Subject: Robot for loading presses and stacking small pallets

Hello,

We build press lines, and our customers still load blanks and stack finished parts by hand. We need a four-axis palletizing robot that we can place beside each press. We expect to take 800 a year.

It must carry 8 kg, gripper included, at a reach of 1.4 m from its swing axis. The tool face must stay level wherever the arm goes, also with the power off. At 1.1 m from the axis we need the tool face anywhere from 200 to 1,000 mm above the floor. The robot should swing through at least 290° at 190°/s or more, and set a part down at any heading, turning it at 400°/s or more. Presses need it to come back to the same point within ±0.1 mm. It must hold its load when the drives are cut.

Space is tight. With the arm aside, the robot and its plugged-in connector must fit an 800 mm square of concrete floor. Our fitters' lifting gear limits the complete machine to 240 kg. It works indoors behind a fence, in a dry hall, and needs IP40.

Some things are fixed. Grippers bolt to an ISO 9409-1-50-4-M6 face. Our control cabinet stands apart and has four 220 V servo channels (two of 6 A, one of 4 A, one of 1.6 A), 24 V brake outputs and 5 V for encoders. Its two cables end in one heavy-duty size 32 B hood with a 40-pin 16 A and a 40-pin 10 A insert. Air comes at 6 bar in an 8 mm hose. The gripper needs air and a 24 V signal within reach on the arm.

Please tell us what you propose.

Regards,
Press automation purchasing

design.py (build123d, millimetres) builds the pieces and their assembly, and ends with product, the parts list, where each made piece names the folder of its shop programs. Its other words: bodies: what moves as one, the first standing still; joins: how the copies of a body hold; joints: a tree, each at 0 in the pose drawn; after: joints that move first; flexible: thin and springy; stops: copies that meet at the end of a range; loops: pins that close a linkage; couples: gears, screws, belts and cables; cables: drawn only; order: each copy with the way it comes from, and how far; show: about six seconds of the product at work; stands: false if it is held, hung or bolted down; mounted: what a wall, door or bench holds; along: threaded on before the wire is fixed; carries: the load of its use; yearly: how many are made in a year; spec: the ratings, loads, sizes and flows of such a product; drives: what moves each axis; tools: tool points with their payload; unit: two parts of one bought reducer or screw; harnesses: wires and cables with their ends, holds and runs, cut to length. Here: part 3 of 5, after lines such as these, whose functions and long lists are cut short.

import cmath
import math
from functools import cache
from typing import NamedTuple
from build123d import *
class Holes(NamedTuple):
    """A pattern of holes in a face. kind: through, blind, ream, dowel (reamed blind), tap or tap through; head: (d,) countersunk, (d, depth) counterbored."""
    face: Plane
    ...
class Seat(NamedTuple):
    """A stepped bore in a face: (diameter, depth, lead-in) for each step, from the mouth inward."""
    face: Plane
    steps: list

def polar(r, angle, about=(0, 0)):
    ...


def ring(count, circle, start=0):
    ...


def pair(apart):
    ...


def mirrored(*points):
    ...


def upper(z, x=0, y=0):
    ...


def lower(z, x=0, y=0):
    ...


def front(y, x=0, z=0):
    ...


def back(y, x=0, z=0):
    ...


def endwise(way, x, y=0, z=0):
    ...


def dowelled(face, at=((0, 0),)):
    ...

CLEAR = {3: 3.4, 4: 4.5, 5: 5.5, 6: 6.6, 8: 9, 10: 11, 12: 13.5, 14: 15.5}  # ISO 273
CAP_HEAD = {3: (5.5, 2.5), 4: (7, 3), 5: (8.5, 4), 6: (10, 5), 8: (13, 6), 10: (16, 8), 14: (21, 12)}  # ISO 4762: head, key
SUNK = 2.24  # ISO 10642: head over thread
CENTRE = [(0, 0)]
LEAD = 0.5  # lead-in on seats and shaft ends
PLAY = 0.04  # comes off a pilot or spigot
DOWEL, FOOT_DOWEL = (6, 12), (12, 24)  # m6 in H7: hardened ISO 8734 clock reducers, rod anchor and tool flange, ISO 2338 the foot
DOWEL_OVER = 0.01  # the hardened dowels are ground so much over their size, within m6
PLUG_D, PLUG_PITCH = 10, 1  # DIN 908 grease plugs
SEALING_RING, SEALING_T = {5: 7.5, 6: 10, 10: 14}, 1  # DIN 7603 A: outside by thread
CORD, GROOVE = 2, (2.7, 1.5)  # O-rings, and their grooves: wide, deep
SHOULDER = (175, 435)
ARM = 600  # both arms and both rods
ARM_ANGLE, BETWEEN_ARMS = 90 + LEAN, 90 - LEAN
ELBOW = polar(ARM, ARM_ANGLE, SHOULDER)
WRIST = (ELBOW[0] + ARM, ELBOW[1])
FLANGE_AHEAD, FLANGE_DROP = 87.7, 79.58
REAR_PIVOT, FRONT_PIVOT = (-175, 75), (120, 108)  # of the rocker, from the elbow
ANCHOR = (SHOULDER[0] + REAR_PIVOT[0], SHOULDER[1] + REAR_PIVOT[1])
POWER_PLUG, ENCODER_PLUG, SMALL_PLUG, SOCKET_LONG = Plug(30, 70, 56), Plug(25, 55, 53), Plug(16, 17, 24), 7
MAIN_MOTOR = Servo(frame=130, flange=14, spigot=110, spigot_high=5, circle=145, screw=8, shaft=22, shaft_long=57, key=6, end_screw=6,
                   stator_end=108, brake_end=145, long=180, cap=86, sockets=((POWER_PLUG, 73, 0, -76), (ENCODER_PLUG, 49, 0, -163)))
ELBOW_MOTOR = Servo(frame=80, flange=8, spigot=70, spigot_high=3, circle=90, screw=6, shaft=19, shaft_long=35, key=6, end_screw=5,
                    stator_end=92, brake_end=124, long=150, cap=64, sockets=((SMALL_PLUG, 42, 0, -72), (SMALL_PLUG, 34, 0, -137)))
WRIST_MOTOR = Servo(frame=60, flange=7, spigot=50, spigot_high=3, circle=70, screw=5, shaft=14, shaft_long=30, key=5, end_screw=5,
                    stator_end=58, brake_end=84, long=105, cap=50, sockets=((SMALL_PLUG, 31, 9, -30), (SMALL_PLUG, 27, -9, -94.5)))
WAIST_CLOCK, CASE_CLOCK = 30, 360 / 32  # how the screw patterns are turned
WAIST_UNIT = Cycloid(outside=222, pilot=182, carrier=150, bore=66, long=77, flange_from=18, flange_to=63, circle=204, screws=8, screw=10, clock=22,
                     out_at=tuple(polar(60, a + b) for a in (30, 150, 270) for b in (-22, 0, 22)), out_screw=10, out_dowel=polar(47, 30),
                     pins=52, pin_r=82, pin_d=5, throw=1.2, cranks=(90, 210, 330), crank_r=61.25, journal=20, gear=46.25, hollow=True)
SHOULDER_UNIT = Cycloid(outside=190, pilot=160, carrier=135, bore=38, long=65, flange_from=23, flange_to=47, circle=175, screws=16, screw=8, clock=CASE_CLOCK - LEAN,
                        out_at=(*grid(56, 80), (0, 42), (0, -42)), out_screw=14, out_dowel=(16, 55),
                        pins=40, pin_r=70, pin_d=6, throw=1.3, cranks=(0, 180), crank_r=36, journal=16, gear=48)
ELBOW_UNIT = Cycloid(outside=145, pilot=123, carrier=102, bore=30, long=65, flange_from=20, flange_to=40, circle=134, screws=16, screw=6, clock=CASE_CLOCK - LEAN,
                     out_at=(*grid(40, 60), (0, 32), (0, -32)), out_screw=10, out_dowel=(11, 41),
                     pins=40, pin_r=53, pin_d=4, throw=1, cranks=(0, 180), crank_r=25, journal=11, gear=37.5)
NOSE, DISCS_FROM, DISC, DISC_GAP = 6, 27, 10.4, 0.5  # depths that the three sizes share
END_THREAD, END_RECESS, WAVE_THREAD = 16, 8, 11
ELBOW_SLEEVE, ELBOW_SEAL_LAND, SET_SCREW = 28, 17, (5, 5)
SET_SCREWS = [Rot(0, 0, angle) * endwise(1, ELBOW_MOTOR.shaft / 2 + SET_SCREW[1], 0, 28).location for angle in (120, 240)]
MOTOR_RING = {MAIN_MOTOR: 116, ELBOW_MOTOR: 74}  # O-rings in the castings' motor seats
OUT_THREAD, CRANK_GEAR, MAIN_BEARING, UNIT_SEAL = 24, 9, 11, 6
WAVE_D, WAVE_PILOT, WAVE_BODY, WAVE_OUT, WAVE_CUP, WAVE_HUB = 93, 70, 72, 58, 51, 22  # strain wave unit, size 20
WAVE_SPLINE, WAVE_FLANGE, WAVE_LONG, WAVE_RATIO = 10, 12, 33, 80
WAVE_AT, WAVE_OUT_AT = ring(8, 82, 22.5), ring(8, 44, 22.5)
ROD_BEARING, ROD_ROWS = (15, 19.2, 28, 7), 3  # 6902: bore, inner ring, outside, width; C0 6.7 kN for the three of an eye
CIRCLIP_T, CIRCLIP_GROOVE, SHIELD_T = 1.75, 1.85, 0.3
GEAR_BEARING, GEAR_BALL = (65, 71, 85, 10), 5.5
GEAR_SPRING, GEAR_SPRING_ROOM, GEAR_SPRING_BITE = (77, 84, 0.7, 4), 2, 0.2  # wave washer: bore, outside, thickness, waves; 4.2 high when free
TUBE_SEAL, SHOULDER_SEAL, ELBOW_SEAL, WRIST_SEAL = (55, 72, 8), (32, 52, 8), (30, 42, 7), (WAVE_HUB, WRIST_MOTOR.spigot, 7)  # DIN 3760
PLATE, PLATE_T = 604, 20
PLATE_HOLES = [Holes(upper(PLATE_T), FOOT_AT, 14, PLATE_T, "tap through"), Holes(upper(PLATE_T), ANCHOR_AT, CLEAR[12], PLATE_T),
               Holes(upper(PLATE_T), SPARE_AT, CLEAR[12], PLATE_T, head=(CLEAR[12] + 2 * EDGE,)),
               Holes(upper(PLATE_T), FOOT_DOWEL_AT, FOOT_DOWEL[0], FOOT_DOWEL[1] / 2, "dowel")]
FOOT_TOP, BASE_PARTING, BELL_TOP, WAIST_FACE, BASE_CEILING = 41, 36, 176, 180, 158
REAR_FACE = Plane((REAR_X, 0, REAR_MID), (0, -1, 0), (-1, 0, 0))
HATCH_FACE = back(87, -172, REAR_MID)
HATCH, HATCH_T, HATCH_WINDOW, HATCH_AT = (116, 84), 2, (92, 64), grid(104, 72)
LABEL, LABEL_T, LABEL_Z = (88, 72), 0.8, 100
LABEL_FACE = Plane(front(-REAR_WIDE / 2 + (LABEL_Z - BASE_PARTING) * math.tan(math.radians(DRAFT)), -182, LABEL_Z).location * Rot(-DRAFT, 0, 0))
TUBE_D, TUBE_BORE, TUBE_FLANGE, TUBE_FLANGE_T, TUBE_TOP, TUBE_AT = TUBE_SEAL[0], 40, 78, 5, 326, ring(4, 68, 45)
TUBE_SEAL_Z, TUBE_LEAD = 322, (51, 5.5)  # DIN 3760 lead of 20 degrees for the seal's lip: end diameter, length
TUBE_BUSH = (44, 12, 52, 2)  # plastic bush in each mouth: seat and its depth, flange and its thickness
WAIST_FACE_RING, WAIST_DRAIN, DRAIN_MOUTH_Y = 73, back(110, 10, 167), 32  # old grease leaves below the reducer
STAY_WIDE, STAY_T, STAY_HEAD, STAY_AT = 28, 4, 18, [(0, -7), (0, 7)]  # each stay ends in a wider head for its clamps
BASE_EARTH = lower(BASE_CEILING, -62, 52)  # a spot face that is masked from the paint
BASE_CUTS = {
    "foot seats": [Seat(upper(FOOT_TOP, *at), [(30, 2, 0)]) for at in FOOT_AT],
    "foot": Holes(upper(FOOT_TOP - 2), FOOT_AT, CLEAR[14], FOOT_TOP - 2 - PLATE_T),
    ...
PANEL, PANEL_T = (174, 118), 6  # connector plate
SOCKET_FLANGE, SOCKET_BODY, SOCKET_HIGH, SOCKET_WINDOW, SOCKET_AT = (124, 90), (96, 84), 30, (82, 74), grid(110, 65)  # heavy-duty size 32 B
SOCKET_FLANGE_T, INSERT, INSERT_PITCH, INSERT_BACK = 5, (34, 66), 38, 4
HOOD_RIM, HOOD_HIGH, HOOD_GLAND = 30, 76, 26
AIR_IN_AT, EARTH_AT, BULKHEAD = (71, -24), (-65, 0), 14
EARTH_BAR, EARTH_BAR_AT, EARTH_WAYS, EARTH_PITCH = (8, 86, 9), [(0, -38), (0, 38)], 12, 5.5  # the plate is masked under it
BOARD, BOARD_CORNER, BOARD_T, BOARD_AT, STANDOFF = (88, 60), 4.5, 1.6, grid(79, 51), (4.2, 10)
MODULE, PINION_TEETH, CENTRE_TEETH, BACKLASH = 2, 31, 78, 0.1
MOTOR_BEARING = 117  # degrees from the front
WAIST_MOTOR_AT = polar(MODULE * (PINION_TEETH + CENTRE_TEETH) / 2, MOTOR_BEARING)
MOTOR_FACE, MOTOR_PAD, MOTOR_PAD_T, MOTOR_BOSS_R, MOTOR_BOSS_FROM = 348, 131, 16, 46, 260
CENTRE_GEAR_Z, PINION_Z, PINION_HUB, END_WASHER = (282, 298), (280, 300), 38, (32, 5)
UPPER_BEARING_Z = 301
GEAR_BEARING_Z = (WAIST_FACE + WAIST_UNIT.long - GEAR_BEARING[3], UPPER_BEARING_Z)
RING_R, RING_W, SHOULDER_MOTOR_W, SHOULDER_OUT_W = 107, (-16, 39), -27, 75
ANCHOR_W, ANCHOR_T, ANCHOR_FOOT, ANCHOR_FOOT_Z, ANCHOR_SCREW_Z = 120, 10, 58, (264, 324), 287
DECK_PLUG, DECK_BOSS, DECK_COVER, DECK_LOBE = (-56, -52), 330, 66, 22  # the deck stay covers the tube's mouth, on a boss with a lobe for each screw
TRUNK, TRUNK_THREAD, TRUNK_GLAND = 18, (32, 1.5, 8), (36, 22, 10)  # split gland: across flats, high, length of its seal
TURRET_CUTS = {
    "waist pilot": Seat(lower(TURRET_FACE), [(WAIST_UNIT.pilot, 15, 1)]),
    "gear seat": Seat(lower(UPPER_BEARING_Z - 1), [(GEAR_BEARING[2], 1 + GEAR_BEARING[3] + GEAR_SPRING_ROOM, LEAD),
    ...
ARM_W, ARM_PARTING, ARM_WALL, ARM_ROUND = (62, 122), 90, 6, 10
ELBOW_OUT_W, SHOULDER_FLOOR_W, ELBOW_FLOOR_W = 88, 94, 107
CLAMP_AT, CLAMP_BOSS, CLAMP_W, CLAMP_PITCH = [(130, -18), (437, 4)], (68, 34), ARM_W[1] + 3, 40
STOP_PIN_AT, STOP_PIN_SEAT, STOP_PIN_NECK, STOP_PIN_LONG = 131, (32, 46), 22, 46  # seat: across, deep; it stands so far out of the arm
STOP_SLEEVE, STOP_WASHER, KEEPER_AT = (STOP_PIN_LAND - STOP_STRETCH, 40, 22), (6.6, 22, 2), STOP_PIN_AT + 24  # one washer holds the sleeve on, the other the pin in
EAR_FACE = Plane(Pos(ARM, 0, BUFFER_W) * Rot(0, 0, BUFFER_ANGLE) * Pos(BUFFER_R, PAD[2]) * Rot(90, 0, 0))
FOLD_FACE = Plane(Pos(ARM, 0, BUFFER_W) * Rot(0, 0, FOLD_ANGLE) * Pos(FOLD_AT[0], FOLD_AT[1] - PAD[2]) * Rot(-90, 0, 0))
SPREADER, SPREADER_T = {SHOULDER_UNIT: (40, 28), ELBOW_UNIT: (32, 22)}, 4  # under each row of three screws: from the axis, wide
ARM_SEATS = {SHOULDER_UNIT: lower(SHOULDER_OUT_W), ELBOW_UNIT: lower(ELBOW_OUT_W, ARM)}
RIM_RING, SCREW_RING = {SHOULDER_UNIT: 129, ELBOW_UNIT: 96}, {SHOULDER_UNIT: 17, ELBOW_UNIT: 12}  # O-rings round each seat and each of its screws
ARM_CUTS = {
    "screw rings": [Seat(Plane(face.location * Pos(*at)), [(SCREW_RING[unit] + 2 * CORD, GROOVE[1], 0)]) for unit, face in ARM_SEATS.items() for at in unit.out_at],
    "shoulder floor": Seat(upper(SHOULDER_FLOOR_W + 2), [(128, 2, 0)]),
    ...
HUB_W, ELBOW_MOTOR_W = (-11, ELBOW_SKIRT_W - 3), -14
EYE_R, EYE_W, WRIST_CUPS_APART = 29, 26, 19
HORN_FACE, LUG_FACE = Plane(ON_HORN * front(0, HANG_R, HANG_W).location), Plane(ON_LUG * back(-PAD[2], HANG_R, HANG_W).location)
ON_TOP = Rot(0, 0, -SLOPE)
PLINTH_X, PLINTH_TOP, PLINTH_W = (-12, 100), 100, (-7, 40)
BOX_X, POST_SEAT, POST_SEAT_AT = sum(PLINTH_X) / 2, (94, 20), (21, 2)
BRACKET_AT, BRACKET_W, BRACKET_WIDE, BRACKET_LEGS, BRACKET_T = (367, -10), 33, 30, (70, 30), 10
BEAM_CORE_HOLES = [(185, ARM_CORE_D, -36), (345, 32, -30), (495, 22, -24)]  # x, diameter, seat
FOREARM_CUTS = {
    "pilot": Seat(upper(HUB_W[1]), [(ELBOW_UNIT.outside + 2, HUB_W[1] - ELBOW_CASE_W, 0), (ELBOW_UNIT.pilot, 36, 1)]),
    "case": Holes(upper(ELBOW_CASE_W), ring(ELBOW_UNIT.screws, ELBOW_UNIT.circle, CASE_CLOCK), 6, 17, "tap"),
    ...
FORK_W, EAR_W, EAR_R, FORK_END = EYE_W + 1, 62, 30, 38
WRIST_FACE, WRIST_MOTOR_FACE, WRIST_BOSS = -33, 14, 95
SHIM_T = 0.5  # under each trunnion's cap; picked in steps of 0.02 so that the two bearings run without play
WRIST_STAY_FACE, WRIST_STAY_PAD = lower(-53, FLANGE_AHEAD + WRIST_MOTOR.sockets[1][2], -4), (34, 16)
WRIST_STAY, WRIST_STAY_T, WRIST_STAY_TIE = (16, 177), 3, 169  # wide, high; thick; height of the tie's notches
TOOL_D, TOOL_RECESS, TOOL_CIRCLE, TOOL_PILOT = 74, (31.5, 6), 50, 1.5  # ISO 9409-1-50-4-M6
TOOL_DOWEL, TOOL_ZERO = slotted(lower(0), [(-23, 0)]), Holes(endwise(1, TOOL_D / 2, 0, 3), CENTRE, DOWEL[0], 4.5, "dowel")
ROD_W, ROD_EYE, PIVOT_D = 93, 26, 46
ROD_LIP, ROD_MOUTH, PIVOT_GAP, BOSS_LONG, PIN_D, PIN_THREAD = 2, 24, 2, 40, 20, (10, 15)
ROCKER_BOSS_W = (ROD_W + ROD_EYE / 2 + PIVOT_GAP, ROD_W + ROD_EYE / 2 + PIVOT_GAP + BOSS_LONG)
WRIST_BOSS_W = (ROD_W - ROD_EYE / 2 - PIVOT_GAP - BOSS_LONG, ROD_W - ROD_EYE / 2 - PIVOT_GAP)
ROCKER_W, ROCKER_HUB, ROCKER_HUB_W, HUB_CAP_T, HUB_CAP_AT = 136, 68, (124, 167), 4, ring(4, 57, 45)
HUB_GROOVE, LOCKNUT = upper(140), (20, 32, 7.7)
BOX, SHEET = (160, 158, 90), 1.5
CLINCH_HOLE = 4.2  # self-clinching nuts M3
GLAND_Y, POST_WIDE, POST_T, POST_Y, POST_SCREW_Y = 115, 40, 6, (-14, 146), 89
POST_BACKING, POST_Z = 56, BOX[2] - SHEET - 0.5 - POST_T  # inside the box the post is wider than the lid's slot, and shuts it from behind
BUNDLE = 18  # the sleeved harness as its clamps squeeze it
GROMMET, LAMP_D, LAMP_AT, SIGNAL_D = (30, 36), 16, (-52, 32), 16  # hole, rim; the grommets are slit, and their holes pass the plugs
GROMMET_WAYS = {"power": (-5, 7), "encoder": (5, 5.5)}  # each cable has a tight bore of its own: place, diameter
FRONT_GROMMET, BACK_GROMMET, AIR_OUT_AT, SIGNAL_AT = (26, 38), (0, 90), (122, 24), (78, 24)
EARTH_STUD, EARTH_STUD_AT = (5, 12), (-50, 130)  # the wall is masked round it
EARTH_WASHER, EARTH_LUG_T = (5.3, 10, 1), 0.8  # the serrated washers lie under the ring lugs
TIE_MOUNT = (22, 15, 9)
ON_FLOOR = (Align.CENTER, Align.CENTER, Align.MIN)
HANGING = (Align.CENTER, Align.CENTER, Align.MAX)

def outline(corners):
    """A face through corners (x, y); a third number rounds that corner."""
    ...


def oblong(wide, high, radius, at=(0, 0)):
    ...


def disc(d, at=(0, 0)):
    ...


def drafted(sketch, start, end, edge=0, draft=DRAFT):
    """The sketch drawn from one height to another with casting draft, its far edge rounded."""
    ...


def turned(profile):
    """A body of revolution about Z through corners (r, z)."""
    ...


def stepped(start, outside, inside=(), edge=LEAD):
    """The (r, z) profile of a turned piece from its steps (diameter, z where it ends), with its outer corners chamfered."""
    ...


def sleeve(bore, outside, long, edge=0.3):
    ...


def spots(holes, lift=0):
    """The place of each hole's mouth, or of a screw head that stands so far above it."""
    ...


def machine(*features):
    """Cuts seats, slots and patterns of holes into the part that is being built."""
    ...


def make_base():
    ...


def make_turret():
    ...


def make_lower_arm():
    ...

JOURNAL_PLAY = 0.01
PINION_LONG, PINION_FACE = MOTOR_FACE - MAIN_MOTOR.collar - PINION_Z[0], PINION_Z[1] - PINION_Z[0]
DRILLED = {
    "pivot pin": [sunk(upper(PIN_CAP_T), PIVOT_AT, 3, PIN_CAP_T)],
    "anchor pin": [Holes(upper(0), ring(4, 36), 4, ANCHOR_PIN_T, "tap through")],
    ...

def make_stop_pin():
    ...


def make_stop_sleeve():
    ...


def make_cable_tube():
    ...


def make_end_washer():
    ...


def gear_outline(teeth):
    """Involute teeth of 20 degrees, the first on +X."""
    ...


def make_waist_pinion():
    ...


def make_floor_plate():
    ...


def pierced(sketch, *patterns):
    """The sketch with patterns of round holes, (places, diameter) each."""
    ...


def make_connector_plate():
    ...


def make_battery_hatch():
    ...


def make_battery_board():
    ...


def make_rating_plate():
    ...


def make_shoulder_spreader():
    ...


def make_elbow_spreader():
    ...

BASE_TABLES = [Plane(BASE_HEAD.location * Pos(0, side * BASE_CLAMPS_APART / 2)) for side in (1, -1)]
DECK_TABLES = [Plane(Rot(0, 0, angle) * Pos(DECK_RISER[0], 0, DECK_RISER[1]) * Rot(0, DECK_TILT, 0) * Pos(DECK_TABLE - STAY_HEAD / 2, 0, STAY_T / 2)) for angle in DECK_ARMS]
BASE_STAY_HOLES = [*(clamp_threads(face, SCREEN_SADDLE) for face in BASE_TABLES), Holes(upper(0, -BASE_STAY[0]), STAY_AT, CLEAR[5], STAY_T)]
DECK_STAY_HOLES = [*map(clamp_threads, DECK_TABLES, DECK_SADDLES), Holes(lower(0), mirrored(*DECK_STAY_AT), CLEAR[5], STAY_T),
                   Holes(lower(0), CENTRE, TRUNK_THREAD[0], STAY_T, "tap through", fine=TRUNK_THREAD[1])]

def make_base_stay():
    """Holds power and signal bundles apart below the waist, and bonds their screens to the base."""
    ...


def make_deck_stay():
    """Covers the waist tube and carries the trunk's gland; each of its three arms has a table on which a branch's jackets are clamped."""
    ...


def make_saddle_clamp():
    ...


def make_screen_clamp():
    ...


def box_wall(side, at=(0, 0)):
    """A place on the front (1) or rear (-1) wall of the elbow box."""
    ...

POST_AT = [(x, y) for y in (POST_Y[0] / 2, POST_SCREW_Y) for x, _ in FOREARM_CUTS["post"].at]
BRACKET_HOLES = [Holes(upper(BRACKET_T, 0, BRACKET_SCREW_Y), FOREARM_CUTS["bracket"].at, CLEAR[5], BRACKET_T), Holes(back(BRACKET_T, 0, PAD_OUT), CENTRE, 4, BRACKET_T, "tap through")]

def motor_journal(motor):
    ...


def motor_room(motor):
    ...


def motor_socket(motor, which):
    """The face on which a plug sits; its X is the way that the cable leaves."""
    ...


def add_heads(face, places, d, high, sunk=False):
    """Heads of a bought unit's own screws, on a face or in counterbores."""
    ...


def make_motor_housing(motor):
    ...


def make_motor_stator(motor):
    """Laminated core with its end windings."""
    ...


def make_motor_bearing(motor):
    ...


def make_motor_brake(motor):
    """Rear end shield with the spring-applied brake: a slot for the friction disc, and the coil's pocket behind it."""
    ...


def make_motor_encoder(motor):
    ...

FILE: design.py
def make_dust_cap():
    """The power socket's cap, which hangs under it by its strap."""
    (plug, x, _, z), d, deep = MAIN_MOTOR.sockets[0], 36, 12
    face = front(-plug.d / 2 - deep + 2, (MAIN_MOTOR.frame + d) / 2 + 1, z + 45)
    with BuildPart() as cap:
        with Locations((x - 3, 1 - plug.d / 2, z + (plug.d + 3) / 2)):
            Box(6, 2, 22, align=ON_FLOOR)
        add(face * turned(stepped(-deep, [(d, 0)], [(0, -1), (d - 6, 0)])))
        extrude(face * oblong(6, 8, 2, (0, d / 2 + 1)), -2)
        extrude(face.offset(-deep) * disc(plug.d), deep - 3, mode=Mode.SUBTRACT)
    return cap.part


@cache
def make_motor_rotor(motor):
    """Keyed shaft with the magnet drum, the brake's friction disc and the encoder's code disc."""
    journal, friction = motor_journal(motor), -motor.stator_end - motor.flange - 3.2
    steps = [(0.5 * motor.cap, -motor.brake_end - 7), (8, -motor.brake_end), (journal, friction - 4), (motor_room(motor) - 8, friction),
             (journal, 0.05 - motor.stator_end), (journal + 5, motor.flange - motor.stator_end), (motor.frame / 2, -2 * motor.flange),
             (journal + 5, -0.05 - motor.flange), (journal, motor.collar), (motor.shaft - JOURNAL_PLAY, motor.shaft_long)]
    with BuildPart() as rotor:
        add(turned(stepped(-motor.brake_end - 9, steps, edge=0.3)))
        with BuildSketch(Plane((0, 0, (motor.collar + motor.shaft_long) / 2), (0, 0, 1), (1, 0, 0))):
            SlotOverall(motor.shaft_long - motor.collar - 6, motor.key - 0.02)
        extrude(amount=motor.shaft / 2 + 0.4 * motor.key)
        machine(Holes(upper(motor.shaft_long), CENTRE, motor.end_screw, END_THREAD, "tap"))
    return rotor.part


@cache
def make_motor_plug(plug):
    """Coupling nut, elbow and cable clamp."""
    bend = plug.d / 2
    with BuildPart() as part:
        with BuildLine(Plane.XZ):
            FilletPolyline((0, 1), (0, plug.out), (plug.drop - 1, plug.out), radius=bend)
        with BuildSketch(upper(1)):
            Circle(0.4 * plug.d)
        sweep()
        nut = plug.out - bend - 0.5
        add(turned(stepped(0, [(plug.d, 0.35 * nut), (plug.d - 2, 0.5 * nut), (plug.d, nut)])))
        add(Plane.YZ.location * Pos(0, plug.out) * turned(stepped(bend + 2, [(0.9 * plug.d, 0.8 * plug.drop), (plug.d, plug.drop)])))
        if plug is not SMALL_PLUG:
            with PolarLocations(plug.d / 2, 16):  # grip flutes of the coupling nut
                Box(1.2, 1.6, 0.35 * nut, align=ON_FLOOR, mode=Mode.SUBTRACT)
        if plug is POWER_PLUG:
            ears = front(-4, plug.drop - 5, plug.out)
            extrude(ears * oblong(8, plug.d + 14, 3), -8)
            for face in (ears, back(4, plug.drop - 5, plug.out)):
                add_heads(face, [(0, s * (plug.d / 2 + 3)) for s in (-1, 1)], 5.5, 2)
        machine(Holes(lower(0), CENTRE, plug.d - 4, SOCKET_LONG + 0.5))
    return part.part


def add_shaft_bore(motor, end):
    """Bore and keyway for a motor's shaft, and the hole for the screw that draws the part onto it."""
    machine(Holes(lower(motor.collar), CENTRE, CLEAR[motor.end_screw], end - motor.collar, head=(motor.shaft, motor.shaft_long - motor.collar + 1)))
    add_keyway(motor)


def add_keyway(motor):
    Box(motor.shaft / 2 + 0.4 * motor.key + 0.3, motor.key, motor.shaft_long, align=(Align.MIN, Align.CENTER, Align.MIN), mode=Mode.SUBTRACT)


# ================================================================ bought: cycloidal reducers (output face at z = 0, body below)
# Their spur teeth are drawn as pitch cylinders and their main bearings as plain rings
DISCS_TO = DISCS_FROM + 2 * DISC + 3 * DISC_GAP
DISC_DEPTHS = (DISCS_FROM + DISC + DISC_GAP, DISCS_TO - DISC_GAP)
MAIN_BEARING_DEPTHS = (DISCS_FROM - 1, DISCS_TO + 1 + MAIN_BEARING)
RACE = 14  # the main bearings are so much wider than the carrier


def pillars(unit):
    return [polar(unit.crank_r, angle + 180 / len(unit.cranks)) for angle in unit.cranks]


def make_reducer_case(unit):
    """Flanged ring that holds the pins."""
    pilot, groove = unit.pilot - PLAY, -unit.flange_to - 4
    outside = [(pilot, groove - GROOVE[0]), (unit.pilot - 2 * GROOVE[1], groove), (pilot, -unit.flange_to), (unit.outside, -unit.flange_from), (pilot, -NOSE)]
    inside = [(unit.carrier + RACE, -DISCS_TO - 1), (2 * unit.pin_r, 1 - DISCS_FROM), (unit.carrier + RACE, -NOSE)]
    with BuildPart() as case:
        add(turned(stepped(3 - unit.long, outside, inside, 0.3)))
        with BuildSketch(upper(-DISCS_TO - 1)):
            with PolarLocations(unit.pin_r, unit.pins):
                Circle(unit.pin_d / 2)
        extrude(amount=DISCS_TO - DISCS_FROM + 2)
        machine(Holes(upper(-unit.flange_from), ring(unit.screws, unit.circle, unit.clock), CLEAR[unit.screw], unit.flange_to - unit.flange_from),
                dowelled(lower(-unit.flange_to), mirrored(unit.case_dowel)))
    return case.part

def make_reducer_carrier(unit):
    """Output flange and hold flange, joined by pillars that pass through the discs."""
    race, cranks = unit.carrier - 6, [polar(unit.crank_r, angle) for angle in unit.cranks]
    with BuildPart() as carrier:
        add(turned(stepped(-DISCS_FROM, [(race, MAIN_BEARING - MAIN_BEARING_DEPTHS[0] + 0.03), (unit.carrier - PLAY, 0)], [(unit.bore, 0)])))
        add(turned(stepped(-unit.long, [(unit.carrier, -MAIN_BEARING_DEPTHS[1] - 0.03), (race, -DISCS_TO)], [(unit.bore, -DISCS_TO)])))
        with Locations(*[(x, y, -DISCS_FROM) for x, y in pillars(unit)]):
            Cylinder(unit.journal / 2, DISCS_TO - DISCS_FROM, align=HANGING)
        machine(Holes(lower(-unit.long).rotated((0, 0, 180)), [(-x, y) for x, y in cranks], unit.journal, unit.long - CRANK_GEAR),
                Holes(upper(0), unit.out_at, unit.out_screw, OUT_THREAD), dowelled(upper(0), [unit.out_dowel]))
        if unit.hollow:
            machine(Seat(lower(-unit.long), [(GEAR_BEARING[2], GEAR_BEARING[3], LEAD), (GEAR_BEARING[2] - 8, GEAR_BEARING[3] + 1, 0)]))
        else:
            machine(Holes(upper(0), cranks, unit.gear + 2, CRANK_GEAR + 3))
    return carrier.part


@cache
def make_main_bearing(unit):
    return turned(sleeve(unit.carrier - 6 + PLAY, unit.carrier + RACE, MAIN_BEARING))


@cache
def make_reducer_crank(unit):
    """Shaft with two eccentrics half a turn apart, and its spur gear."""
    journal, gear = unit.journal - PLAY, unit.gear - 0.2
    if unit.hollow:
        profile = stepped(-unit.long - 2 - CRANK_GEAR, [(gear, -unit.long - 2), (journal, -CRANK_GEAR - 1)])
    else:
        profile = stepped(1 - unit.long, [(journal, -CRANK_GEAR - 2), (gear, -2)])
    with BuildPart() as crank:
        add(turned(profile))
        with Locations(*[(side * unit.throw, 0, -depth) for side, depth in zip((1, -1), DISC_DEPTHS)]):
            Cylinder((unit.journal + 5 - PLAY) / 2, DISC, align=ON_FLOOR)
    return crank.part


@cache
def make_cycloid_disc(unit):
    """One lobe fewer than the case has pins."""
    def flank(angle):
        slow, fast = cmath.exp(1j * angle), cmath.exp(1j * unit.pins * angle)
        normal = unit.pin_r * slow - unit.throw * unit.pins * fast
        point = unit.pin_r * slow - unit.throw * fast - (unit.pin_d / 2 + 0.25) * normal / abs(normal)
        return point.real, point.imag
    lobe = math.tau / (unit.pins - 1)
    with BuildLine() as tooth:
        for shares in ((-0.12, 0, 0.12), (0.12, 0.3, 0.5), (0.5, 0.7, 0.88)):
            ThreePointArc(*(flank(lobe * share) for share in shares))
    with BuildPart() as part:
        with BuildSketch():
            make_face([edge.rotate(Axis.Z, math.degrees(k * lobe)) for k in range(unit.pins - 1) for edge in tooth.edges()])
        extrude(amount=DISC / 2, both=True)
        top = upper(DISC / 2)
        machine(Holes(top, CENTRE, unit.bore, DISC), Holes(top, pillars(unit), unit.journal + 4, DISC),
                Holes(top, [polar(unit.crank_r, angle) for angle in unit.cranks], unit.journal + 5, DISC))
    return part.part


def input_pinion(unit):
    return 2 * unit.crank_r - unit.gear - 0.2


def make_shoulder_input_gear():
    """Sleeve that a screw draws onto the motor's shaft, with the pinion that turns the cranks at its end."""
    motor = MAIN_MOTOR
    with BuildPart() as gear:
        add(turned(stepped(motor.collar, [(SHOULDER_SEAL[0], motor.shaft_long + 6), (input_pinion(SHOULDER_UNIT), SHOULDER_REACH)])))
        add_shaft_bore(motor, SHOULDER_REACH)
        machine(Holes(upper(SHOULDER_REACH), CENTRE, CAP_HEAD[motor.end_screw][0] + 0.5, END_RECESS))
    return gear.part


def make_elbow_input_gear():
    """The pinion is solid. Its sleeve has a blind, keyed bore and two set screws, which lie above the seal's land."""
    motor, land = ELBOW_MOTOR, ELBOW_SEAL[0] / 2
    with BuildPart() as gear:
        add(turned(stepped(motor.collar, [(ELBOW_SLEEVE, motor.shaft_long + 8), (18, ELBOW_REACH - 30), (input_pinion(ELBOW_UNIT), ELBOW_REACH)])))
        add(turned([(0, motor.collar), (land, motor.collar), (land, ELBOW_SEAL_LAND), (land - 1.5, ELBOW_SEAL_LAND + 4), (0, ELBOW_SEAL_LAND + 4)]))
        machine(Holes(lower(motor.collar), CENTRE, motor.shaft, motor.shaft_long - motor.collar),
                [Holes(Plane(at), CENTRE, SET_SCREW[0], SET_SCREW[1] + 1) for at in SET_SCREWS])
        add_keyway(motor)
    return gear.part


def make_centre_gear():
    """Hollow double gear between the waist pinion and the cranks."""
    bore, shoulder, wide = GEAR_BEARING[0], GEAR_BEARING[1] - 1, GEAR_BEARING[3]
    hold, top = WAIST_FACE + WAIST_UNIT.long, UPPER_BEARING_Z + GEAR_BEARING[3]
    steps = [(bore, hold), (shoulder, hold + 1.5), (input_pinion(WAIST_UNIT), hold + 3 + CRANK_GEAR), (shoulder, UPPER_BEARING_Z), (bore, top)]
    with BuildPart() as gear:
        add(turned(stepped(hold - wide, steps)))
        extrude(upper(CENTRE_GEAR_Z[0]) * gear_outline(CENTRE_TEETH), CENTRE_GEAR_Z[1] - CENTRE_GEAR_Z[0])
        machine(Holes(upper(top), CENTRE, TUBE_D + 2, top - hold + wide))
    return gear.part


# ================================================================ bought: strain wave unit (mounting face at z = 0, output along +Z)
def make_wave_case():
    """Circular spline and outer ring of the crossed roller bearing."""
    end = WAVE_LONG - TOOL_PILOT - 1
    with BuildPart() as case:
        add(turned(stepped(-WAVE_SPLINE, [(WAVE_PILOT - PLAY, 0), (WAVE_D, WAVE_FLANGE), (WAVE_BODY, end)], [(WAVE_CUP + 0.2, 0), (WAVE_OUT + 0.1, end)])))
        add(roller_ring(0.05), mode=Mode.SUBTRACT)
        machine(Holes(upper(WAVE_FLANGE), WAVE_AT, CLEAR[5], WAVE_FLANGE))
        add_heads(upper(end), ring(16, WAVE_BODY - 5), 4.5, 2.5, sunk=True)
    return case.part


def roller_ring(play):
    return turned([polar(4 + play, angle, (WAVE_OUT / 2, WAVE_LONG - 9)) for angle in (0, 90, 180, 270)])


def make_flexspline():
    """Thin toothed cup on the output hub, with the crossed rollers."""
    hub = WAVE_LONG - 14
    with BuildPart() as cup:
        add(turned(stepped(-WAVE_SPLINE, [(WAVE_CUP, hub), (WAVE_OUT - PLAY, WAVE_LONG)], [(WAVE_CUP - 1.6, hub), (0, WAVE_LONG)])))
        add(roller_ring(0))
        machine(Holes(upper(WAVE_LONG), WAVE_OUT_AT, 5, WAVE_THREAD), dowelled(upper(WAVE_LONG), TOOL_DOWEL.at))
    return cup.part


def make_wave_generator():
    """Keyed hub with the cam and its thin bearing; the cam is drawn round"""
    end = WRIST_MOTOR_FACE - WRIST_FACE
    with BuildPart() as cam:
        add(turned(stepped(WRIST_MOTOR.collar, [(WAVE_HUB, end - WAVE_SPLINE + 1), (WAVE_CUP - 1.8, end)])))
        add_shaft_bore(WRIST_MOTOR, end)
    return cam.part


# ================================================================ bought: standard parts
def add_hexagon(flats, start, high, mode=Mode.ADD):
    extrude(upper(start) * outline(ring(6, flats / math.cos(math.radians(30)))), high, mode=mode)


def shank(size, long):
    tip = min(0.12 * size, 0.6)
    return [(0, -long), (size / 2 - tip, -long), (size / 2, tip - long)]


@cache
def cap_screw(size, long):
    head, key = CAP_HEAD[size]
    with BuildPart() as screw:
        add(turned([*shank(size, long), (size / 2, 0), (head / 2, 0), (head / 2, 0.9 * size), (head / 2 - 0.09 * size, size), (0, size)]))
        add_hexagon(key, size, -0.55 * size, Mode.SUBTRACT)
    return screw.part


@cache
def button_screw(size, long):
    with BuildPart() as screw:
        add(turned([*shank(size, long), (size / 2, 0), (0.95 * size, 0), (0.95 * size, 0.08 * size), (0.76 * size, 0.4 * size, size), (0.39 * size, 0.55 * size), (0, 0.55 * size)]))
        add_hexagon((size + 1) / 2 - 0.1, 0.55 * size, -0.35 * size, Mode.SUBTRACT)
    return screw.part


@cache
def sunk_screw(size, long):
    with BuildPart() as screw:
        add(turned([*shank(size, long), (size / 2, (1 - SUNK) * size / 2), (SUNK * size / 2, 0), (0, 0)]))
        add_hexagon(CAP_HEAD[size][1] - 0.5, 0, -0.4 * size, Mode.SUBTRACT)
    return screw.part


@cache
def set_screw(size, long):
    with BuildPart() as screw:
        add(turned([*shank(size, long), (size / 2, 0), (0, 0)]))
        add_hexagon(size / 2, 0, -0.4 * size, Mode.SUBTRACT)
    return screw.part


@cache
def dowel(d, long):
    return turned(stepped(0, [(d, long)], edge=d / 10))


def make_earth_stud():
    return turned(stepped(0, [EARTH_STUD], edge=0))


@cache
def make_tube_bush():
    """Its flange lies on z = 0, and its mouth is rounded."""
    seat, deep, flange, thick = TUBE_BUSH
    return turned([(TUBE_BORE / 2, 0.5 - deep), (seat / 2, 0.5 - deep), (seat / 2, 0), (flange / 2, 0), (flange / 2, thick), (TUBE_BORE / 2, thick, thick)])


@cache
def nut(size, flats, high, collar=0):
    with BuildPart() as part:
        add_hexagon(flats, 0, high)
        if collar:
            Cylinder(flats / 2 - 0.5, high + collar, align=ON_FLOOR)
        Cylinder(size / 2, high + collar, align=ON_FLOOR, mode=Mode.SUBTRACT)
    return part.part


@cache
def washer(bore, outside, thick):
    return turned(sleeve(bore, outside, thick, 0))


@cache
def inner_ring(bearing, ball=0):
    """With a size of ball, it carries the row of balls."""
    with BuildPart() as part:
        add(turned(sleeve(bearing[0], bearing[1], bearing[3])))
        if ball:
            add_ball_row(bearing, ball, Mode.ADD)
    return part.part


@cache
def outer_ring(bearing, ball=0):
    with BuildPart() as part:
        add(turned(sleeve(bearing[1] + 0.1, bearing[2], bearing[3])))
        if ball:
            add_ball_row(bearing, ball + 0.2, Mode.SUBTRACT)
    return part.part


def add_ball_row(bearing, ball, mode):
    with Locations((0, 0, bearing[3] / 2)):
        Torus((bearing[0] + bearing[2]) / 4, ball / 2, mode=mode)


@cache
def taper_inner_ring(bearing):
    """With its rollers as one cone, simplified; the outer ring's back lies on z = 0."""
    (small, large), r, rib = (d / 2 - 0.05 for d in bearing.race), bearing.bore / 2, bearing.bore / 2 + 5
    return turned([(r + 0.3, 0), (r + 3, 0), (r + 3, 1), (small + (large - small) / bearing.cup, 1), (large, bearing.cup), (rib, bearing.wide - 1.5),
                   (rib, bearing.wide), (r + 0.6, bearing.wide), (r, bearing.wide - 0.6), (r, 0.3)])


@cache
def taper_outer_ring(bearing):
    (small, large), r = bearing.race, bearing.outside / 2
    return turned([(small / 2, 0), (r - 0.6, 0), (r, 0.6), (r, bearing.cup), (large / 2, bearing.cup)])


@cache
def bearing_shield(bearing):
    """Steel sealing ring: it is clamped behind the inner ring, and its rim runs on the outer ring's face."""
    rim = bearing.race[1] + 1.5
    return turned(stepped(bearing.cup + 0.05, [(rim, bearing.wide + SHIELD_T)], [(rim - 2 * SHIELD_T, bearing.wide), (bearing.bore + 0.1, bearing.wide + SHIELD_T)], 0))


def make_gear_spring():
    """Wave washer that preloads the centre gear's bearings and takes up the scatter of their seats."""
    bore, outside, thick, waves = GEAR_SPRING
    swing = (GEAR_SPRING_ROOM + GEAR_SPRING_BITE - thick) / 2
    with BuildPart() as spring:
        edges = [Edge.make_spline([(*polar(d / 2, angle), swing * (1 - math.cos(math.radians(waves * angle)))) for angle in range(0, 360, 15)], periodic=True)
                 for d in (bore, outside)]
        add(Solid.extrude(Face.make_surface_from_curves(*edges), (0, 0, thick)))
    return spring.part


def sealing_ring(size):
    return washer(size + 0.2, SEALING_RING[size], SEALING_T)


@cache
def clinch_nut():
    return turned(stepped(-0.9, [(CLINCH_HOLE, 0), (6.3, 1.5)], [(3, 1.5)], 0))


@cache
def o_ring(bore):
    with BuildPart() as part:
        Torus((bore + CORD) / 2, CORD / 2)
    return part.part


def lip_seal(shaft, outside, wide):
    """Its back lies on z = 0, and the lip points along +Z, to the grease."""
    r, out = shaft / 2 - 0.3, outside / 2 + 0.15
    return turned([(r + 1, 0), (out, 0), (out, wide), (out - 1.5, wide), (out - 1.5, 1.5), (r + 2.5, 1.5), (r + 2, wide - 1), (r, wide - 1), (r, wide - 3)])


@cache
def grease_plug():
    with BuildPart() as plug:
        add(turned(stepped(-8, [(PLUG_D, 0), (14, 3)])))
        add_hexagon(5, 3, -5, Mode.SUBTRACT)
    return plug.part


@cache
def core_plug(d):
    """Closes a core hole; its rim lies on z = 0."""
    return turned(stepped(-5, [(d + 0.4, 0), (d + 6, 1.5)], [(d - 3, 0), (0, 1.5)]))


def make_locknut():
    size, outside, thick = LOCKNUT
    with BuildPart() as part:
        add(turned(sleeve(size, outside - 0.2, thick)))
        with PolarLocations(outside / 2, 4):
            Box(4, 4, thick, align=ON_FLOOR, mode=Mode.SUBTRACT)
    return part.part


@cache
def circlip(bearing):
    with BuildPart() as clip:
        add(washer(bearing.groove - 8, bearing.groove, CIRCLIP_T))
        Box(bearing.groove, 10, 4, align=(Align.MIN, Align.CENTER, Align.CENTER), mode=Mode.SUBTRACT)
    return clip.part


@cache
def make_floor_anchor():
    """Wedge anchor with its washer and nut; what lies in the floor is left off"""
    with BuildPart() as anchor:
        add(turned(stepped(-PLATE_T, [(12, 0), (24, 2.5), (12, 22)])))
        add_hexagon(18, 2.5, 10.8)
    return anchor.part


# ================================================================ bought: connectors and cable holders
def make_base_socket():
    """Bulkhead housing with two inserts and two locking levers; z = 0 is the connector plate's face."""
    with BuildPart() as socket:
        extrude(pierced(oblong(*SOCKET_FLANGE, 6), (SOCKET_AT, CLEAR[5])), SOCKET_FLANGE_T)
        extrude(oblong(*SOCKET_BODY, 6), SOCKET_HIGH)
        extrude(oblong(*SOCKET_WINDOW, 3), SOCKET_HIGH - 8, mode=Mode.SUBTRACT)
        with Locations(*[(x, 0, -INSERT_BACK) for x, _ in pair(INSERT_PITCH)]):
            Box(*INSERT, INSERT_BACK + SOCKET_HIGH + 12, align=ON_FLOOR)
        for side in (-1, 1):
            extrude(Plane.YZ.offset(side * (SOCKET_BODY[0] / 2 + 1)) * oblong(44, 10, 3, (0, SOCKET_HIGH - 10)), 2, both=True)
            extrude(Plane.YZ.offset(side * (SOCKET_BODY[0] / 2 + 4)) * oblong(44, 52, 6, (0, SOCKET_HIGH + 11)), 1.5, both=True)
            with Locations((side * (SOCKET_BODY[0] / 2 + 1.2), 0, SOCKET_HIGH + HOOD_RIM)):
                Box(3.6, 30, 3, align=ON_FLOOR)
    return socket.part


def make_earth_bar():
    """Brass bar with a cross hole and a clamping screw for each wire."""
    wide, long, high = EARTH_BAR
    ways = [(k - (EARTH_WAYS - 1) / 2) * EARTH_PITCH for k in range(EARTH_WAYS)]
    with BuildPart() as bar:
        Box(wide, long, high, align=ON_FLOOR)
        machine(Holes(upper(high), EARTH_BAR_AT, CLEAR[4], high), Holes(endwise(1, wide / 2, 0, high / 2), [(y, 0) for y in ways], 4, wide))
        add_heads(upper(high), [(0, y) for y in ways], 5, 2.5)
    return bar.part


def make_plug_hood():
    """Hood of the floor cables, with a gland for each."""
    with BuildPart() as hood:
        extrude(oblong(*SOCKET_BODY, 6), HOOD_RIM)
        add(drafted(oblong(SOCKET_BODY[0] - 4, SOCKET_BODY[1] - 4, 12), HOOD_RIM, HOOD_HIGH, 6, 3))
        for x, _ in pair(INSERT_PITCH):
            add(Pos(x, 0, HOOD_HIGH) * turned(stepped(-1, [(30, 8), (24, 12), (28, HOOD_GLAND)], edge=1)))
            with Locations((x, 0)):
                Box(INSERT[0] + 0.1, INSERT[1] + 0.1, 12.5, align=ON_FLOOR, mode=Mode.SUBTRACT)
    return hood.part


@cache
def bulkhead(size, collar, out, inside, bore=0):
    """Air union, socket or lamp: a threaded body that passes through a wall at z = 0, where its collar lies."""
    with BuildPart() as part:
        add(turned(stepped(-inside, [(size, 0), (collar, 4), (size, out)], [(bore, out)] if bore else ())))
    return part.part


def make_harness_gland():
    """Hinged ring that closes round the sleeve, on a foot with two threads."""
    with BuildPart() as gland:
        add(turned(stepped(-10, [(POST_WIDE, 14), (POST_WIDE - 6, 22)], edge=1)))
        extrude(oblong(POST_WIDE - 4, 24, 3, (0, POST_SCREW_Y - GLAND_Y + 6)), -9)
        machine(Holes(upper(22), CENTRE, BUNDLE, 32), Holes(upper(0, 0, -GLAND_Y), POST_AT[2:], 4, 9))
    return gland.part


def make_trunk_gland():
    """Its two halves close round the trunk, and the cap nut squeezes a slit seal onto it; its shoulder lies on z = 0."""
    (size, _, long), (flats, high, seal) = TRUNK_THREAD, TRUNK_GLAND
    with BuildPart() as gland:
        add(turned(stepped(-long, [(size, 0), (flats - 2, high)], [(size - 5, high - seal), (TRUNK, high)], 1)))
        for start, tall in ((0, 5), (high - seal - 2, seal - 2)):
            extrude(upper(start) * pierced(outline(ring(6, flats / math.cos(math.radians(30)))), (CENTRE, size)), tall)
    return gland.part


@cache
def make_grommet():
    (hole, rim), lip = GROMMET, 2.5
    with BuildPart() as grommet:
        add(turned(stepped(-SHEET - lip, [(rim, -SHEET), (hole, 0), (rim, lip)], edge=1)))
        machine([Holes(upper(lip), [(0, y)], d, SHEET + 2 * lip) for y, d in GROMMET_WAYS.values()])
    return grommet.part


@cache
def make_tie_mount():
    """Saddle with a tunnel for the tie at each side of its screw."""
    long, wide, high = TIE_MOUNT
    with BuildPart() as mount:
        extrude(oblong(long, wide, 2), high)
        with Locations(*[(x, 0, high - 3.5) for x, _ in pair(long - 8.5)]):
            Box(4, wide, 2, mode=Mode.SUBTRACT)
        machine(Holes(upper(high), CENTRE, CLEAR[4], high, head=(8, high - 3)))
    return mount.part


# ================================================================ places
def link(at, angle=0):
    return Pos(at[0], 0, at[1]) * Rot(90, 0, 0) * Rot(0, 0, angle)


def lift(z):
    return Pos(0, 0, z)


def on(frame, holes, above=0):
    return [frame * spot for spot in spots(holes, above)]


def around(frames, points, z):
    return [frame * Pos(x, y, z) for frame in frames for x, y in points]


FLOOR, FLIP = Location(), Rot(180, 0, 0)
ON_ARM, ON_ELBOW, ON_WRIST = link(SHOULDER, ARM_ANGLE), link(ELBOW), link(WRIST)
ON_ANCHOR = link(ANCHOR) * lift(ANCHOR_W)
ON_STUB = ON_ARM * Pos(ARM, 0, ELBOW_FLOOR_W)
ON_BOX = ON_ELBOW * ON_TOP * Pos(BOX_X, PLINTH_TOP, PLINTH_W[1] - POST_Z)
ON_BRACKET = ON_ELBOW * Pos(*BRACKET_AT, BRACKET_W)
ON_PANEL, ON_HATCH = REAR_FACE.location * lift(PANEL_T), HATCH_FACE.location
ON_BOARD = ON_HATCH * lift(HATCH_T - STANDOFF[1]) * FLIP

# reducers, by their output faces
WAIST_OUT = lift(WAIST_FACE) * Rot(0, 0, WAIST_CLOCK) * FLIP
SHOULDER_OUT, ELBOW_OUT = ON_ARM * lift(SHOULDER_OUT_W), ON_ARM * Pos(ARM, 0, ELBOW_OUT_W)
REDUCERS = {WAIST_UNIT: WAIST_OUT, SHOULDER_UNIT: SHOULDER_OUT, ELBOW_UNIT: ELBOW_OUT}
ON_WAVE = ON_WRIST * front(WRIST_FACE, FLANGE_AHEAD).location
ON_TOOL = ON_WAVE * lift(WAVE_LONG)

# motors, by their flanges
MOTOR_1 = Pos(*WAIST_MOTOR_AT, MOTOR_FACE) * Rot(0, 180, 0)
ROTOR_1 = Pos(*WAIST_MOTOR_AT, MOTOR_FACE) * Rot(0, 0, MOTOR_BEARING) * FLIP
MOTOR_2 = link(SHOULDER, -90) * lift(SHOULDER_MOTOR_W)
MOTOR_3 = ON_ELBOW * lift(ELBOW_MOTOR_W)
MOTOR_4 = ON_WAVE * lift(WRIST_FACE - WRIST_MOTOR_FACE) * Rot(0, 0, -90)
SHOULDER_REACH, ELBOW_REACH = SHOULDER_OUT_W - SHOULDER_MOTOR_W - 2, ELBOW_OUT_W - ELBOW_MOTOR_W - 2
PINION_END = ROTOR_1 * lift(MAIN_MOTOR.collar + PINION_LONG)
MOTORS = [(MOTOR_1, MAIN_MOTOR, (0, -20)), (MOTOR_2, MAIN_MOTOR, (180, 90)), (MOTOR_3, ELBOW_MOTOR, (90, 90)), (MOTOR_4, WRIST_MOTOR, (0, 0))]  # with the turns of their plugs
PLUGS = [[place * motor_socket(motor, which).location * Rot(0, 0, turn) for which, turn in enumerate(turns)] for place, motor, turns in MOTORS]

# rod eyes, by the floor of the bearing seat with Z toward the cap: anchor, rocker rear, rocker front, wrist
EYE_FLOOR = lift(ROD_LIP - ROD_EYE / 2)
EYES = [link(ANCHOR, ARM_ANGLE) * lift(ROD_W) * FLIP * EYE_FLOOR, link(ANCHOR, ARM_ANGLE) * Pos(ARM, 0, ROD_W) * FLIP * EYE_FLOOR,
        ON_ELBOW * Pos(*FRONT_PIVOT, ROD_W) * FLIP * EYE_FLOOR, ON_WRIST * Pos(*FRONT_PIVOT, ROD_W) * EYE_FLOOR]
EYE_BEARINGS = [[eye * lift(row * ROD_BEARING[3]) for row in range(ROD_ROWS)] for eye in EYES]
ROD_CAPS = [eye * lift(ROD_EYE - ROD_LIP) for eye in EYES]
PINS = [ON_ELBOW * Pos(*REAR_PIVOT, ROCKER_BOSS_W[1]), ON_ELBOW * Pos(*FRONT_PIVOT, ROCKER_BOSS_W[1]), ON_WRIST * Pos(*FRONT_PIVOT, WRIST_BOSS_W[0]) * FLIP]
# Each pair of tapered bearings stands back to back, packed with grease; the hub's locknut and the wrist's shims take out their play.
HUB_CIRCLIP = ON_ELBOW * HUB_GROOVE.location
HUB_BEARINGS = [HUB_CIRCLIP * FLIP, HUB_CIRCLIP * lift(CIRCLIP_T)]
HUB_CAP = ON_ELBOW * lift(ROCKER_HUB_W[1])
TRUNNIONS = [ON_WRIST * side * lift(EAR_W + SHIM_T) for side in (FLOOR, FLIP)]
WRIST_BEARINGS = [ON_WRIST * side * lift(WRIST_CUPS_APART / 2) for side in (FLOOR, FLIP)]

DOWELS = {"Waist reducer carrier-1": spots(BASE_CUTS["carrier dowel"]),  # by the piece that they are pressed into
          "Waist reducer case-1": spots(TURRET_CUTS["waist dowel"]), "Shoulder reducer case-1": spots(TURRET_CUTS["shoulder dowel"]),
          "Turret-1": spots(TURRET_CUTS["anchor dowels"]),
          "Shoulder reducer carrier-1": on(ON_ARM, ARM_CUTS["dowels"][0]), "Elbow reducer carrier-1": on(ON_ARM, ARM_CUTS["dowels"][1]),
          "Elbow reducer case-1": on(ON_ELBOW, FOREARM_CUTS["dowel"]), "Flexspline-1": on(ON_TOOL, TOOL_DOWEL)}
ON_WRIST_STAY = ON_WRIST * WRIST_STAY_FACE.location * lift(WRIST_STAY_T) * FLIP
ON_BASE_STAY, ON_DECK_STAY, ON_STOP_PIN = lift(BASE_CEILING), lift(DECK_BOSS), ON_ARM * lower(ARM_W[0], STOP_PIN_AT).location
CLAMPS = [*(ON_ARM * Pos(*at, CLAMP_W) for at in CLAMP_AT), ON_DECK_STAY * DECK_TABLES[2].location]
SCREEN_CLAMPS = [frame * table.location for frame, tables in ((ON_DECK_STAY, DECK_TABLES[:2]), (ON_BASE_STAY, BASE_TABLES)) for table in tables]
STOP_WASHERS = [*on(ON_STOP_PIN, *DRILLED["stop pin"]), *on(ON_ARM, ARM_CUTS["keeper"])]
TIE_MOUNTS = on(ON_ELBOW, FOREARM_CUTS["ties"])
PADS = [ON_ARM * EAR_FACE.location, *on(ON_BRACKET, BRACKET_HOLES[1]), ON_ARM * FOLD_FACE.location, ON_ELBOW * LUG_FACE.location]
GROMMETS = [ON_BOX * box_wall(1, FRONT_GROMMET).location, ON_BOX * lower(0, *BACK_GROMMET).location * Rot(0, 0, 180)]
AIR_UNIONS = [ON_PANEL * Pos(*AIR_IN_AT), ON_BOX * box_wall(1, AIR_OUT_AT).location]
SIGNAL_SOCKET, LAMP = ON_BOX * box_wall(1, SIGNAL_AT).location, ON_BOX * lower(0, *LAMP_AT).location
GLAND = ON_BOX * Pos(0, GLAND_Y, POST_Z)
ON_EARTH_BAR, EARTHS = REAR_FACE.location * Pos(*EARTH_AT) * FLIP, [BASE_EARTH.location, ON_BOX * Pos(*EARTH_STUD_AT, SHEET)]
BULKHEAD_IN = 14
IN_GROOVE, SEALED = lift(CORD / 2 - GROOVE[1]), lift(SEALING_T)
SHOULDER_GEAR_END = MOTOR_2 * lift(SHOULDER_REACH - END_RECESS)
CORE_PLUGS = [ON_ARM * seat.face.location for seat in ARM_CUTS["core holes"]] + [ON_ELBOW * lower(w, x).location for x, _, w in BEAM_CORE_HOLES]
GREASE_PLUGS = [*spots(TURRET_CUTS["waist fill"]), *spots(BASE_CUTS["drain"]), *spots(TURRET_CUTS["shoulder vent"]),
                *on(ON_ARM, ARM_CUTS["shoulder fill"]), *on(ON_ARM, ARM_CUTS["elbow fill"]), *on(ON_ELBOW, FOREARM_CUTS["drain"])]


def crank_places(unit):
    return [REDUCERS[unit] * Pos(*polar(unit.crank_r, angle)) for angle in unit.cranks]


def disc_places(unit):
    return [REDUCERS[unit] * Pos(side * unit.throw, 0, DISC / 2 - depth) * Rot(0, turn, 0) for side, depth, turn in zip((1, -1), DISC_DEPTHS, (0, 180))]


def main_bearing_places(unit):
    return [REDUCERS[unit] * lift(-depth) for depth in MAIN_BEARING_DEPTHS]


def case_screw_places(unit):
    return around([REDUCERS[unit]], ring(unit.screws, unit.circle, unit.clock), -unit.flange_from)


def pilot_ring_place(unit):
    return REDUCERS[unit] * lift(-unit.flange_to - 4 - GROOVE[0] / 2)


def rim_ring(unit):
    return ON_ARM * ARM_SEATS[unit].location * IN_GROOVE * o_ring(RIM_RING[unit])


def screw_rings(unit):
    return [at * IN_GROOVE * o_ring(SCREW_RING[unit]) for at in around([ON_ARM * ARM_SEATS[unit].location], unit.out_at, 0)]


def spreader_places(holes):
    return [ON_ARM * holes.face.location * Rot(0, 0, turn) for turn in (0, 180)]


def motor_ring(motor, place):
    return place * FLIP * IN_GROOVE * o_ring(MOTOR_RING[motor])


def output_seal(unit):
    return REDUCERS[unit] * lift(-NOSE - 1) * FLIP * lip_seal(unit.carrier, unit.carrier + RACE, UNIT_SEAL)


def motor_bearing_places(motor, *frames):
    return [frame * lift(-motor.flange - z) for frame in frames for z in (0, motor.stator_end)]


def motor_screw_places(motor, *frames):
    return [at * FLIP for at in around(frames, ring(4, motor.circle, 45), -motor.flange)]

if __name__ == "__main__":
    assembly = Compound(children=[
        FLOOR * make_floor_plate(),  # Floor plate-1
        *[at * make_floor_anchor() for at in spots(PLATE_HOLES[1])],  # Floor anchor
        FLOOR * make_base(),  # Base-1
        *[at * lift(-FOOT_DOWEL[1] / 2) * dowel(*FOOT_DOWEL) for at in spots(PLATE_HOLES[3])],  # Foot dowel
        *[at * lift(-DOWEL[1] / 2) * dowel(DOWEL[0] + DOWEL_OVER, DOWEL[1]) for places in DOWELS.values() for at in places],  # Dowel
        *[at * washer(15, 28, 2.5) for at in spots(BASE_CUTS["foot"])],  # Foot washer
        *[at * cap_screw(14, 40) for at in spots(BASE_CUTS["foot"], 2.5)],  # Foot screw
        LABEL_FACE.location * make_rating_plate(),  # Rating plate-1
        *[at * button_screw(3, 6) for at in spots(BASE_CUTS["label"], LABEL_T)],  # Rating plate screw
        REAR_FACE.location * make_connector_plate(),  # Connector plate-1
        *[at * cap_screw(5, 16) for at in spots(BASE_CUTS["plate"], PANEL_T)],  # Connector plate screw
        ON_PANEL * make_base_socket(),  # Base socket-1
        *[at * cap_screw(5, 10) for at in around([ON_PANEL], SOCKET_AT, SOCKET_FLANGE_T)],  # Socket screw
        ON_PANEL * lift(SOCKET_HIGH) * make_plug_hood(),  # Plug hood-1
        ON_EARTH_BAR * make_earth_bar(),  # Earth bar-1
        *[at * button_screw(4, 14) for at in around([ON_EARTH_BAR], EARTH_BAR_AT, EARTH_BAR[2])],  # Earth bar screw
        *[at * washer(*EARTH_WASHER) for at in EARTHS],  # Earth washer
        EARTHS[0] * lift(EARTH_WASHER[2] + EARTH_LUG_T) * cap_screw(5, 10),  # Earth screw-1
        EARTHS[1] * lift(-SHEET) * make_earth_stud(),  # Earth stud-1
        EARTHS[1] * lift(EARTH_WASHER[2] + EARTH_LUG_T) * nut(5, 8, 4.7, 1.5),  # Earth nut-1
        *[at * bulkhead(BULKHEAD, 17, 14, BULKHEAD_IN, 5) for at in AIR_UNIONS],  # Air union
        AIR_UNIONS[1] * lift(-SHEET - 4) * nut(BULKHEAD, 17, 4),  # Air union nut-1
        ON_HATCH * make_battery_hatch(),  # Battery hatch-1
        *[at * button_screw(4, 8) for at in spots(BASE_CUTS["hatch"], HATCH_T)],  # Hatch screw
        *[at * FLIP * washer(3, *STANDOFF) for at in around([ON_HATCH], BOARD_AT, HATCH_T)],  # Standoff
        ON_BOARD * make_battery_board(),  # Battery board-1
        *[at * button_screw(3, 6) for at in around([ON_BOARD], BOARD_AT, BOARD_T)],  # Board screw
        lift(BASE_CEILING) * make_cable_tube(),  # Cable tube-1
        *[at * make_tube_bush() for at in (lift(BASE_CEILING - TUBE_FLANGE_T) * FLIP, lift(TUBE_TOP))],  # Tube bush
        lift(BASE_CEILING + GROOVE[0] / 2) * o_ring(TUBE_D),  # Tube O-ring-1
        *[at * cap_screw(4, 12) for at in spots(BASE_CUTS["tube"], TUBE_FLANGE_T)],  # Tube screw
        ON_BASE_STAY * make_base_stay(),  # Base stay-1
        ON_DECK_STAY * make_deck_stay(),  # Deck stay-1
        *[at * cap_screw(5, 12) for cuts in (BASE_CUTS, TURRET_CUTS) for at in spots(cuts["stay"], STAY_T)],  # Stay screw
        ON_DECK_STAY * lift(STAY_T) * make_trunk_gland(),  # Trunk gland-1
        *[at * make_screen_clamp() for at in SCREEN_CLAMPS],  # Screen clamp
        *[at * cap_screw(4, 8) for at in around(SCREEN_CLAMPS, BASE_STAY_HOLES[0].at, SHEET)],  # Screen clamp screw

        WAIST_OUT * make_reducer_case(WAIST_UNIT),  # Waist reducer case-1
        WAIST_OUT * make_reducer_carrier(WAIST_UNIT),  # Waist reducer carrier-1
        *[at * make_main_bearing(WAIST_UNIT) for at in main_bearing_places(WAIST_UNIT)],  # Waist main bearing
        *[at * make_reducer_crank(WAIST_UNIT) for at in crank_places(WAIST_UNIT)],  # Waist crankshaft
        *[at * make_cycloid_disc(WAIST_UNIT) for at in disc_places(WAIST_UNIT)],  # Waist cycloid disc
        output_seal(WAIST_UNIT),  # Waist output seal-1
        pilot_ring_place(WAIST_UNIT) * o_ring(WAIST_UNIT.pilot - 2 * GROOVE[1]),  # Waist O-ring-1
        lift(WAIST_FACE) * IN_GROOVE * o_ring(WAIST_FACE_RING),  # Waist face O-ring-1
        *[at * cap_screw(10, 60) for at in case_screw_places(WAIST_UNIT)],  # Waist case screw
        *[at * cap_screw(10, 40) for at in spots(BASE_CUTS["carrier"])],  # Waist carrier screw
        Rot(0, 0, MOTOR_BEARING) * make_centre_gear(),  # Centre gear-1
        *[lift(z) * inner_ring(GEAR_BEARING, GEAR_BALL) for z in GEAR_BEARING_Z],  # Gear bearing inner ring
        *[lift(z) * outer_ring(GEAR_BEARING, GEAR_BALL) for z in GEAR_BEARING_Z],  # Gear bearing outer ring
        lift(UPPER_BEARING_Z + GEAR_BEARING[3] - GEAR_SPRING_BITE / 2) * make_gear_spring(),  # Wave washer-1
        lift(TUBE_SEAL_Z) * FLIP * lip_seal(*TUBE_SEAL),  # Tube seal-1
        FLOOR * make_turret(),  # Turret-1
        ROTOR_1 * lift(MAIN_MOTOR.collar) * make_waist_pinion(),  # Waist pinion-1
        PINION_END * make_end_washer(),  # End washer-1
        PINION_END * lift(END_WASHER[1]) * sunk_screw(6, 30),  # Pinion screw-1
        *[at * sealing_ring(PLUG_D) for at in GREASE_PLUGS],  # Plug washer
        *[at * SEALED * grease_plug() for at in GREASE_PLUGS],  # Grease plug

        *[at * make_motor_housing(MAIN_MOTOR) for at in (MOTOR_1, MOTOR_2)],  # Main motor housing
        *[at * make_motor_stator(MAIN_MOTOR) for at in (MOTOR_1, MOTOR_2)],  # Main motor stator
        *[at * make_motor_rotor(MAIN_MOTOR) for at in (ROTOR_1, MOTOR_2)],  # Main motor rotor
        *[at * make_motor_bearing(MAIN_MOTOR) for at in motor_bearing_places(MAIN_MOTOR, MOTOR_1, MOTOR_2)],  # Main motor bearing
        *[at * make_motor_brake(MAIN_MOTOR) for at in (MOTOR_1, MOTOR_2)],  # Main motor brake
        *[at * make_motor_encoder(MAIN_MOTOR) for at in (MOTOR_1, MOTOR_2)],  # Main motor encoder
        MOTOR_1 * make_dust_cap(),  # Dust cap-1
        *[motor_ring(MAIN_MOTOR, at) for at in (MOTOR_1, MOTOR_2)],  # Main motor O-ring
        *[at * cap_screw(8, 30) for at in motor_screw_places(MAIN_MOTOR, MOTOR_1)],  # Waist motor screw
        *[at * cap_screw(8, 25) for at in motor_screw_places(MAIN_MOTOR, MOTOR_2)],  # Shoulder motor screw
        *[plugs[0] * make_motor_plug(POWER_PLUG) for plugs in PLUGS[:2]],  # Power plug
        *[plugs[1] * make_motor_plug(ENCODER_PLUG) for plugs in PLUGS[:2]],  # Encoder plug

        SHOULDER_OUT * make_reducer_case(SHOULDER_UNIT),  # Shoulder reducer case-1
        SHOULDER_OUT * make_reducer_carrier(SHOULDER_UNIT),  # Shoulder reducer carrier-1
        *[at * make_main_bearing(SHOULDER_UNIT) for at in main_bearing_places(SHOULDER_UNIT)],  # Shoulder main bearing
        *[at * make_reducer_crank(SHOULDER_UNIT) for at in crank_places(SHOULDER_UNIT)],  # Shoulder crankshaft
        *[at * make_cycloid_disc(SHOULDER_UNIT) for at in disc_places(SHOULDER_UNIT)],  # Shoulder cycloid disc
        output_seal(SHOULDER_UNIT),  # Shoulder output seal-1
        pilot_ring_place(SHOULDER_UNIT) * o_ring(SHOULDER_UNIT.pilot - 2 * GROOVE[1]),  # Shoulder O-ring-1
        *[at * cap_screw(8, 40) for at in case_screw_places(SHOULDER_UNIT)],  # Shoulder case screw
        MOTOR_2 * make_shoulder_input_gear(),  # Shoulder input gear-1
        SHOULDER_GEAR_END * sealing_ring(6),  # Shoulder gear washer-1
        SHOULDER_GEAR_END * SEALED * cap_screw(6, 45),  # Shoulder gear screw-1
        MOTOR_2 * lift(TURRET_CUTS["shoulder spigot"].steps[1][1] - SHOULDER_SEAL[2]) * lip_seal(*SHOULDER_SEAL),  # Shoulder input seal-1
        ON_ARM * make_lower_arm(),  # Lower arm-1
        rim_ring(SHOULDER_UNIT),  # Shoulder face O-ring-1
        *screw_rings(SHOULDER_UNIT),  # Shoulder screw O-ring
        rim_ring(ELBOW_UNIT),  # Elbow face O-ring-1
        *screw_rings(ELBOW_UNIT),  # Elbow screw O-ring
        *[at * make_shoulder_spreader() for at in spreader_places(ARM_CUTS["shoulder"])],  # Shoulder spreader
        *[at * cap_screw(14, 40) for at in on(ON_ARM, ARM_CUTS["shoulder"], SPREADER_T)],  # Shoulder screw
        *[at * make_elbow_spreader() for at in spreader_places(ARM_CUTS["elbow"])],  # Elbow spreader
        *[at * cap_screw(10, 40) for at in on(ON_ARM, ARM_CUTS["elbow"], SPREADER_T)],  # Elbow screw
        *[at * make_saddle_clamp() for at in CLAMPS],  # Saddle clamp
        *[at * cap_screw(5, 10) for at in around(CLAMPS, DECK_STAY_HOLES[2].at, SHEET)],  # Clamp screw
        ON_STOP_PIN * make_stop_pin(),  # Stop pin-1
        ON_STOP_PIN * lift(STOP_PIN_LONG - STOP_SLEEVE[2]) * make_stop_sleeve(),  # Stop sleeve-1
        *[at * washer(*STOP_WASHER) for at in STOP_WASHERS],  # Stop washer
        *[at * lift(STOP_WASHER[2]) * button_screw(6, 12) for at in STOP_WASHERS],  # Stop screw
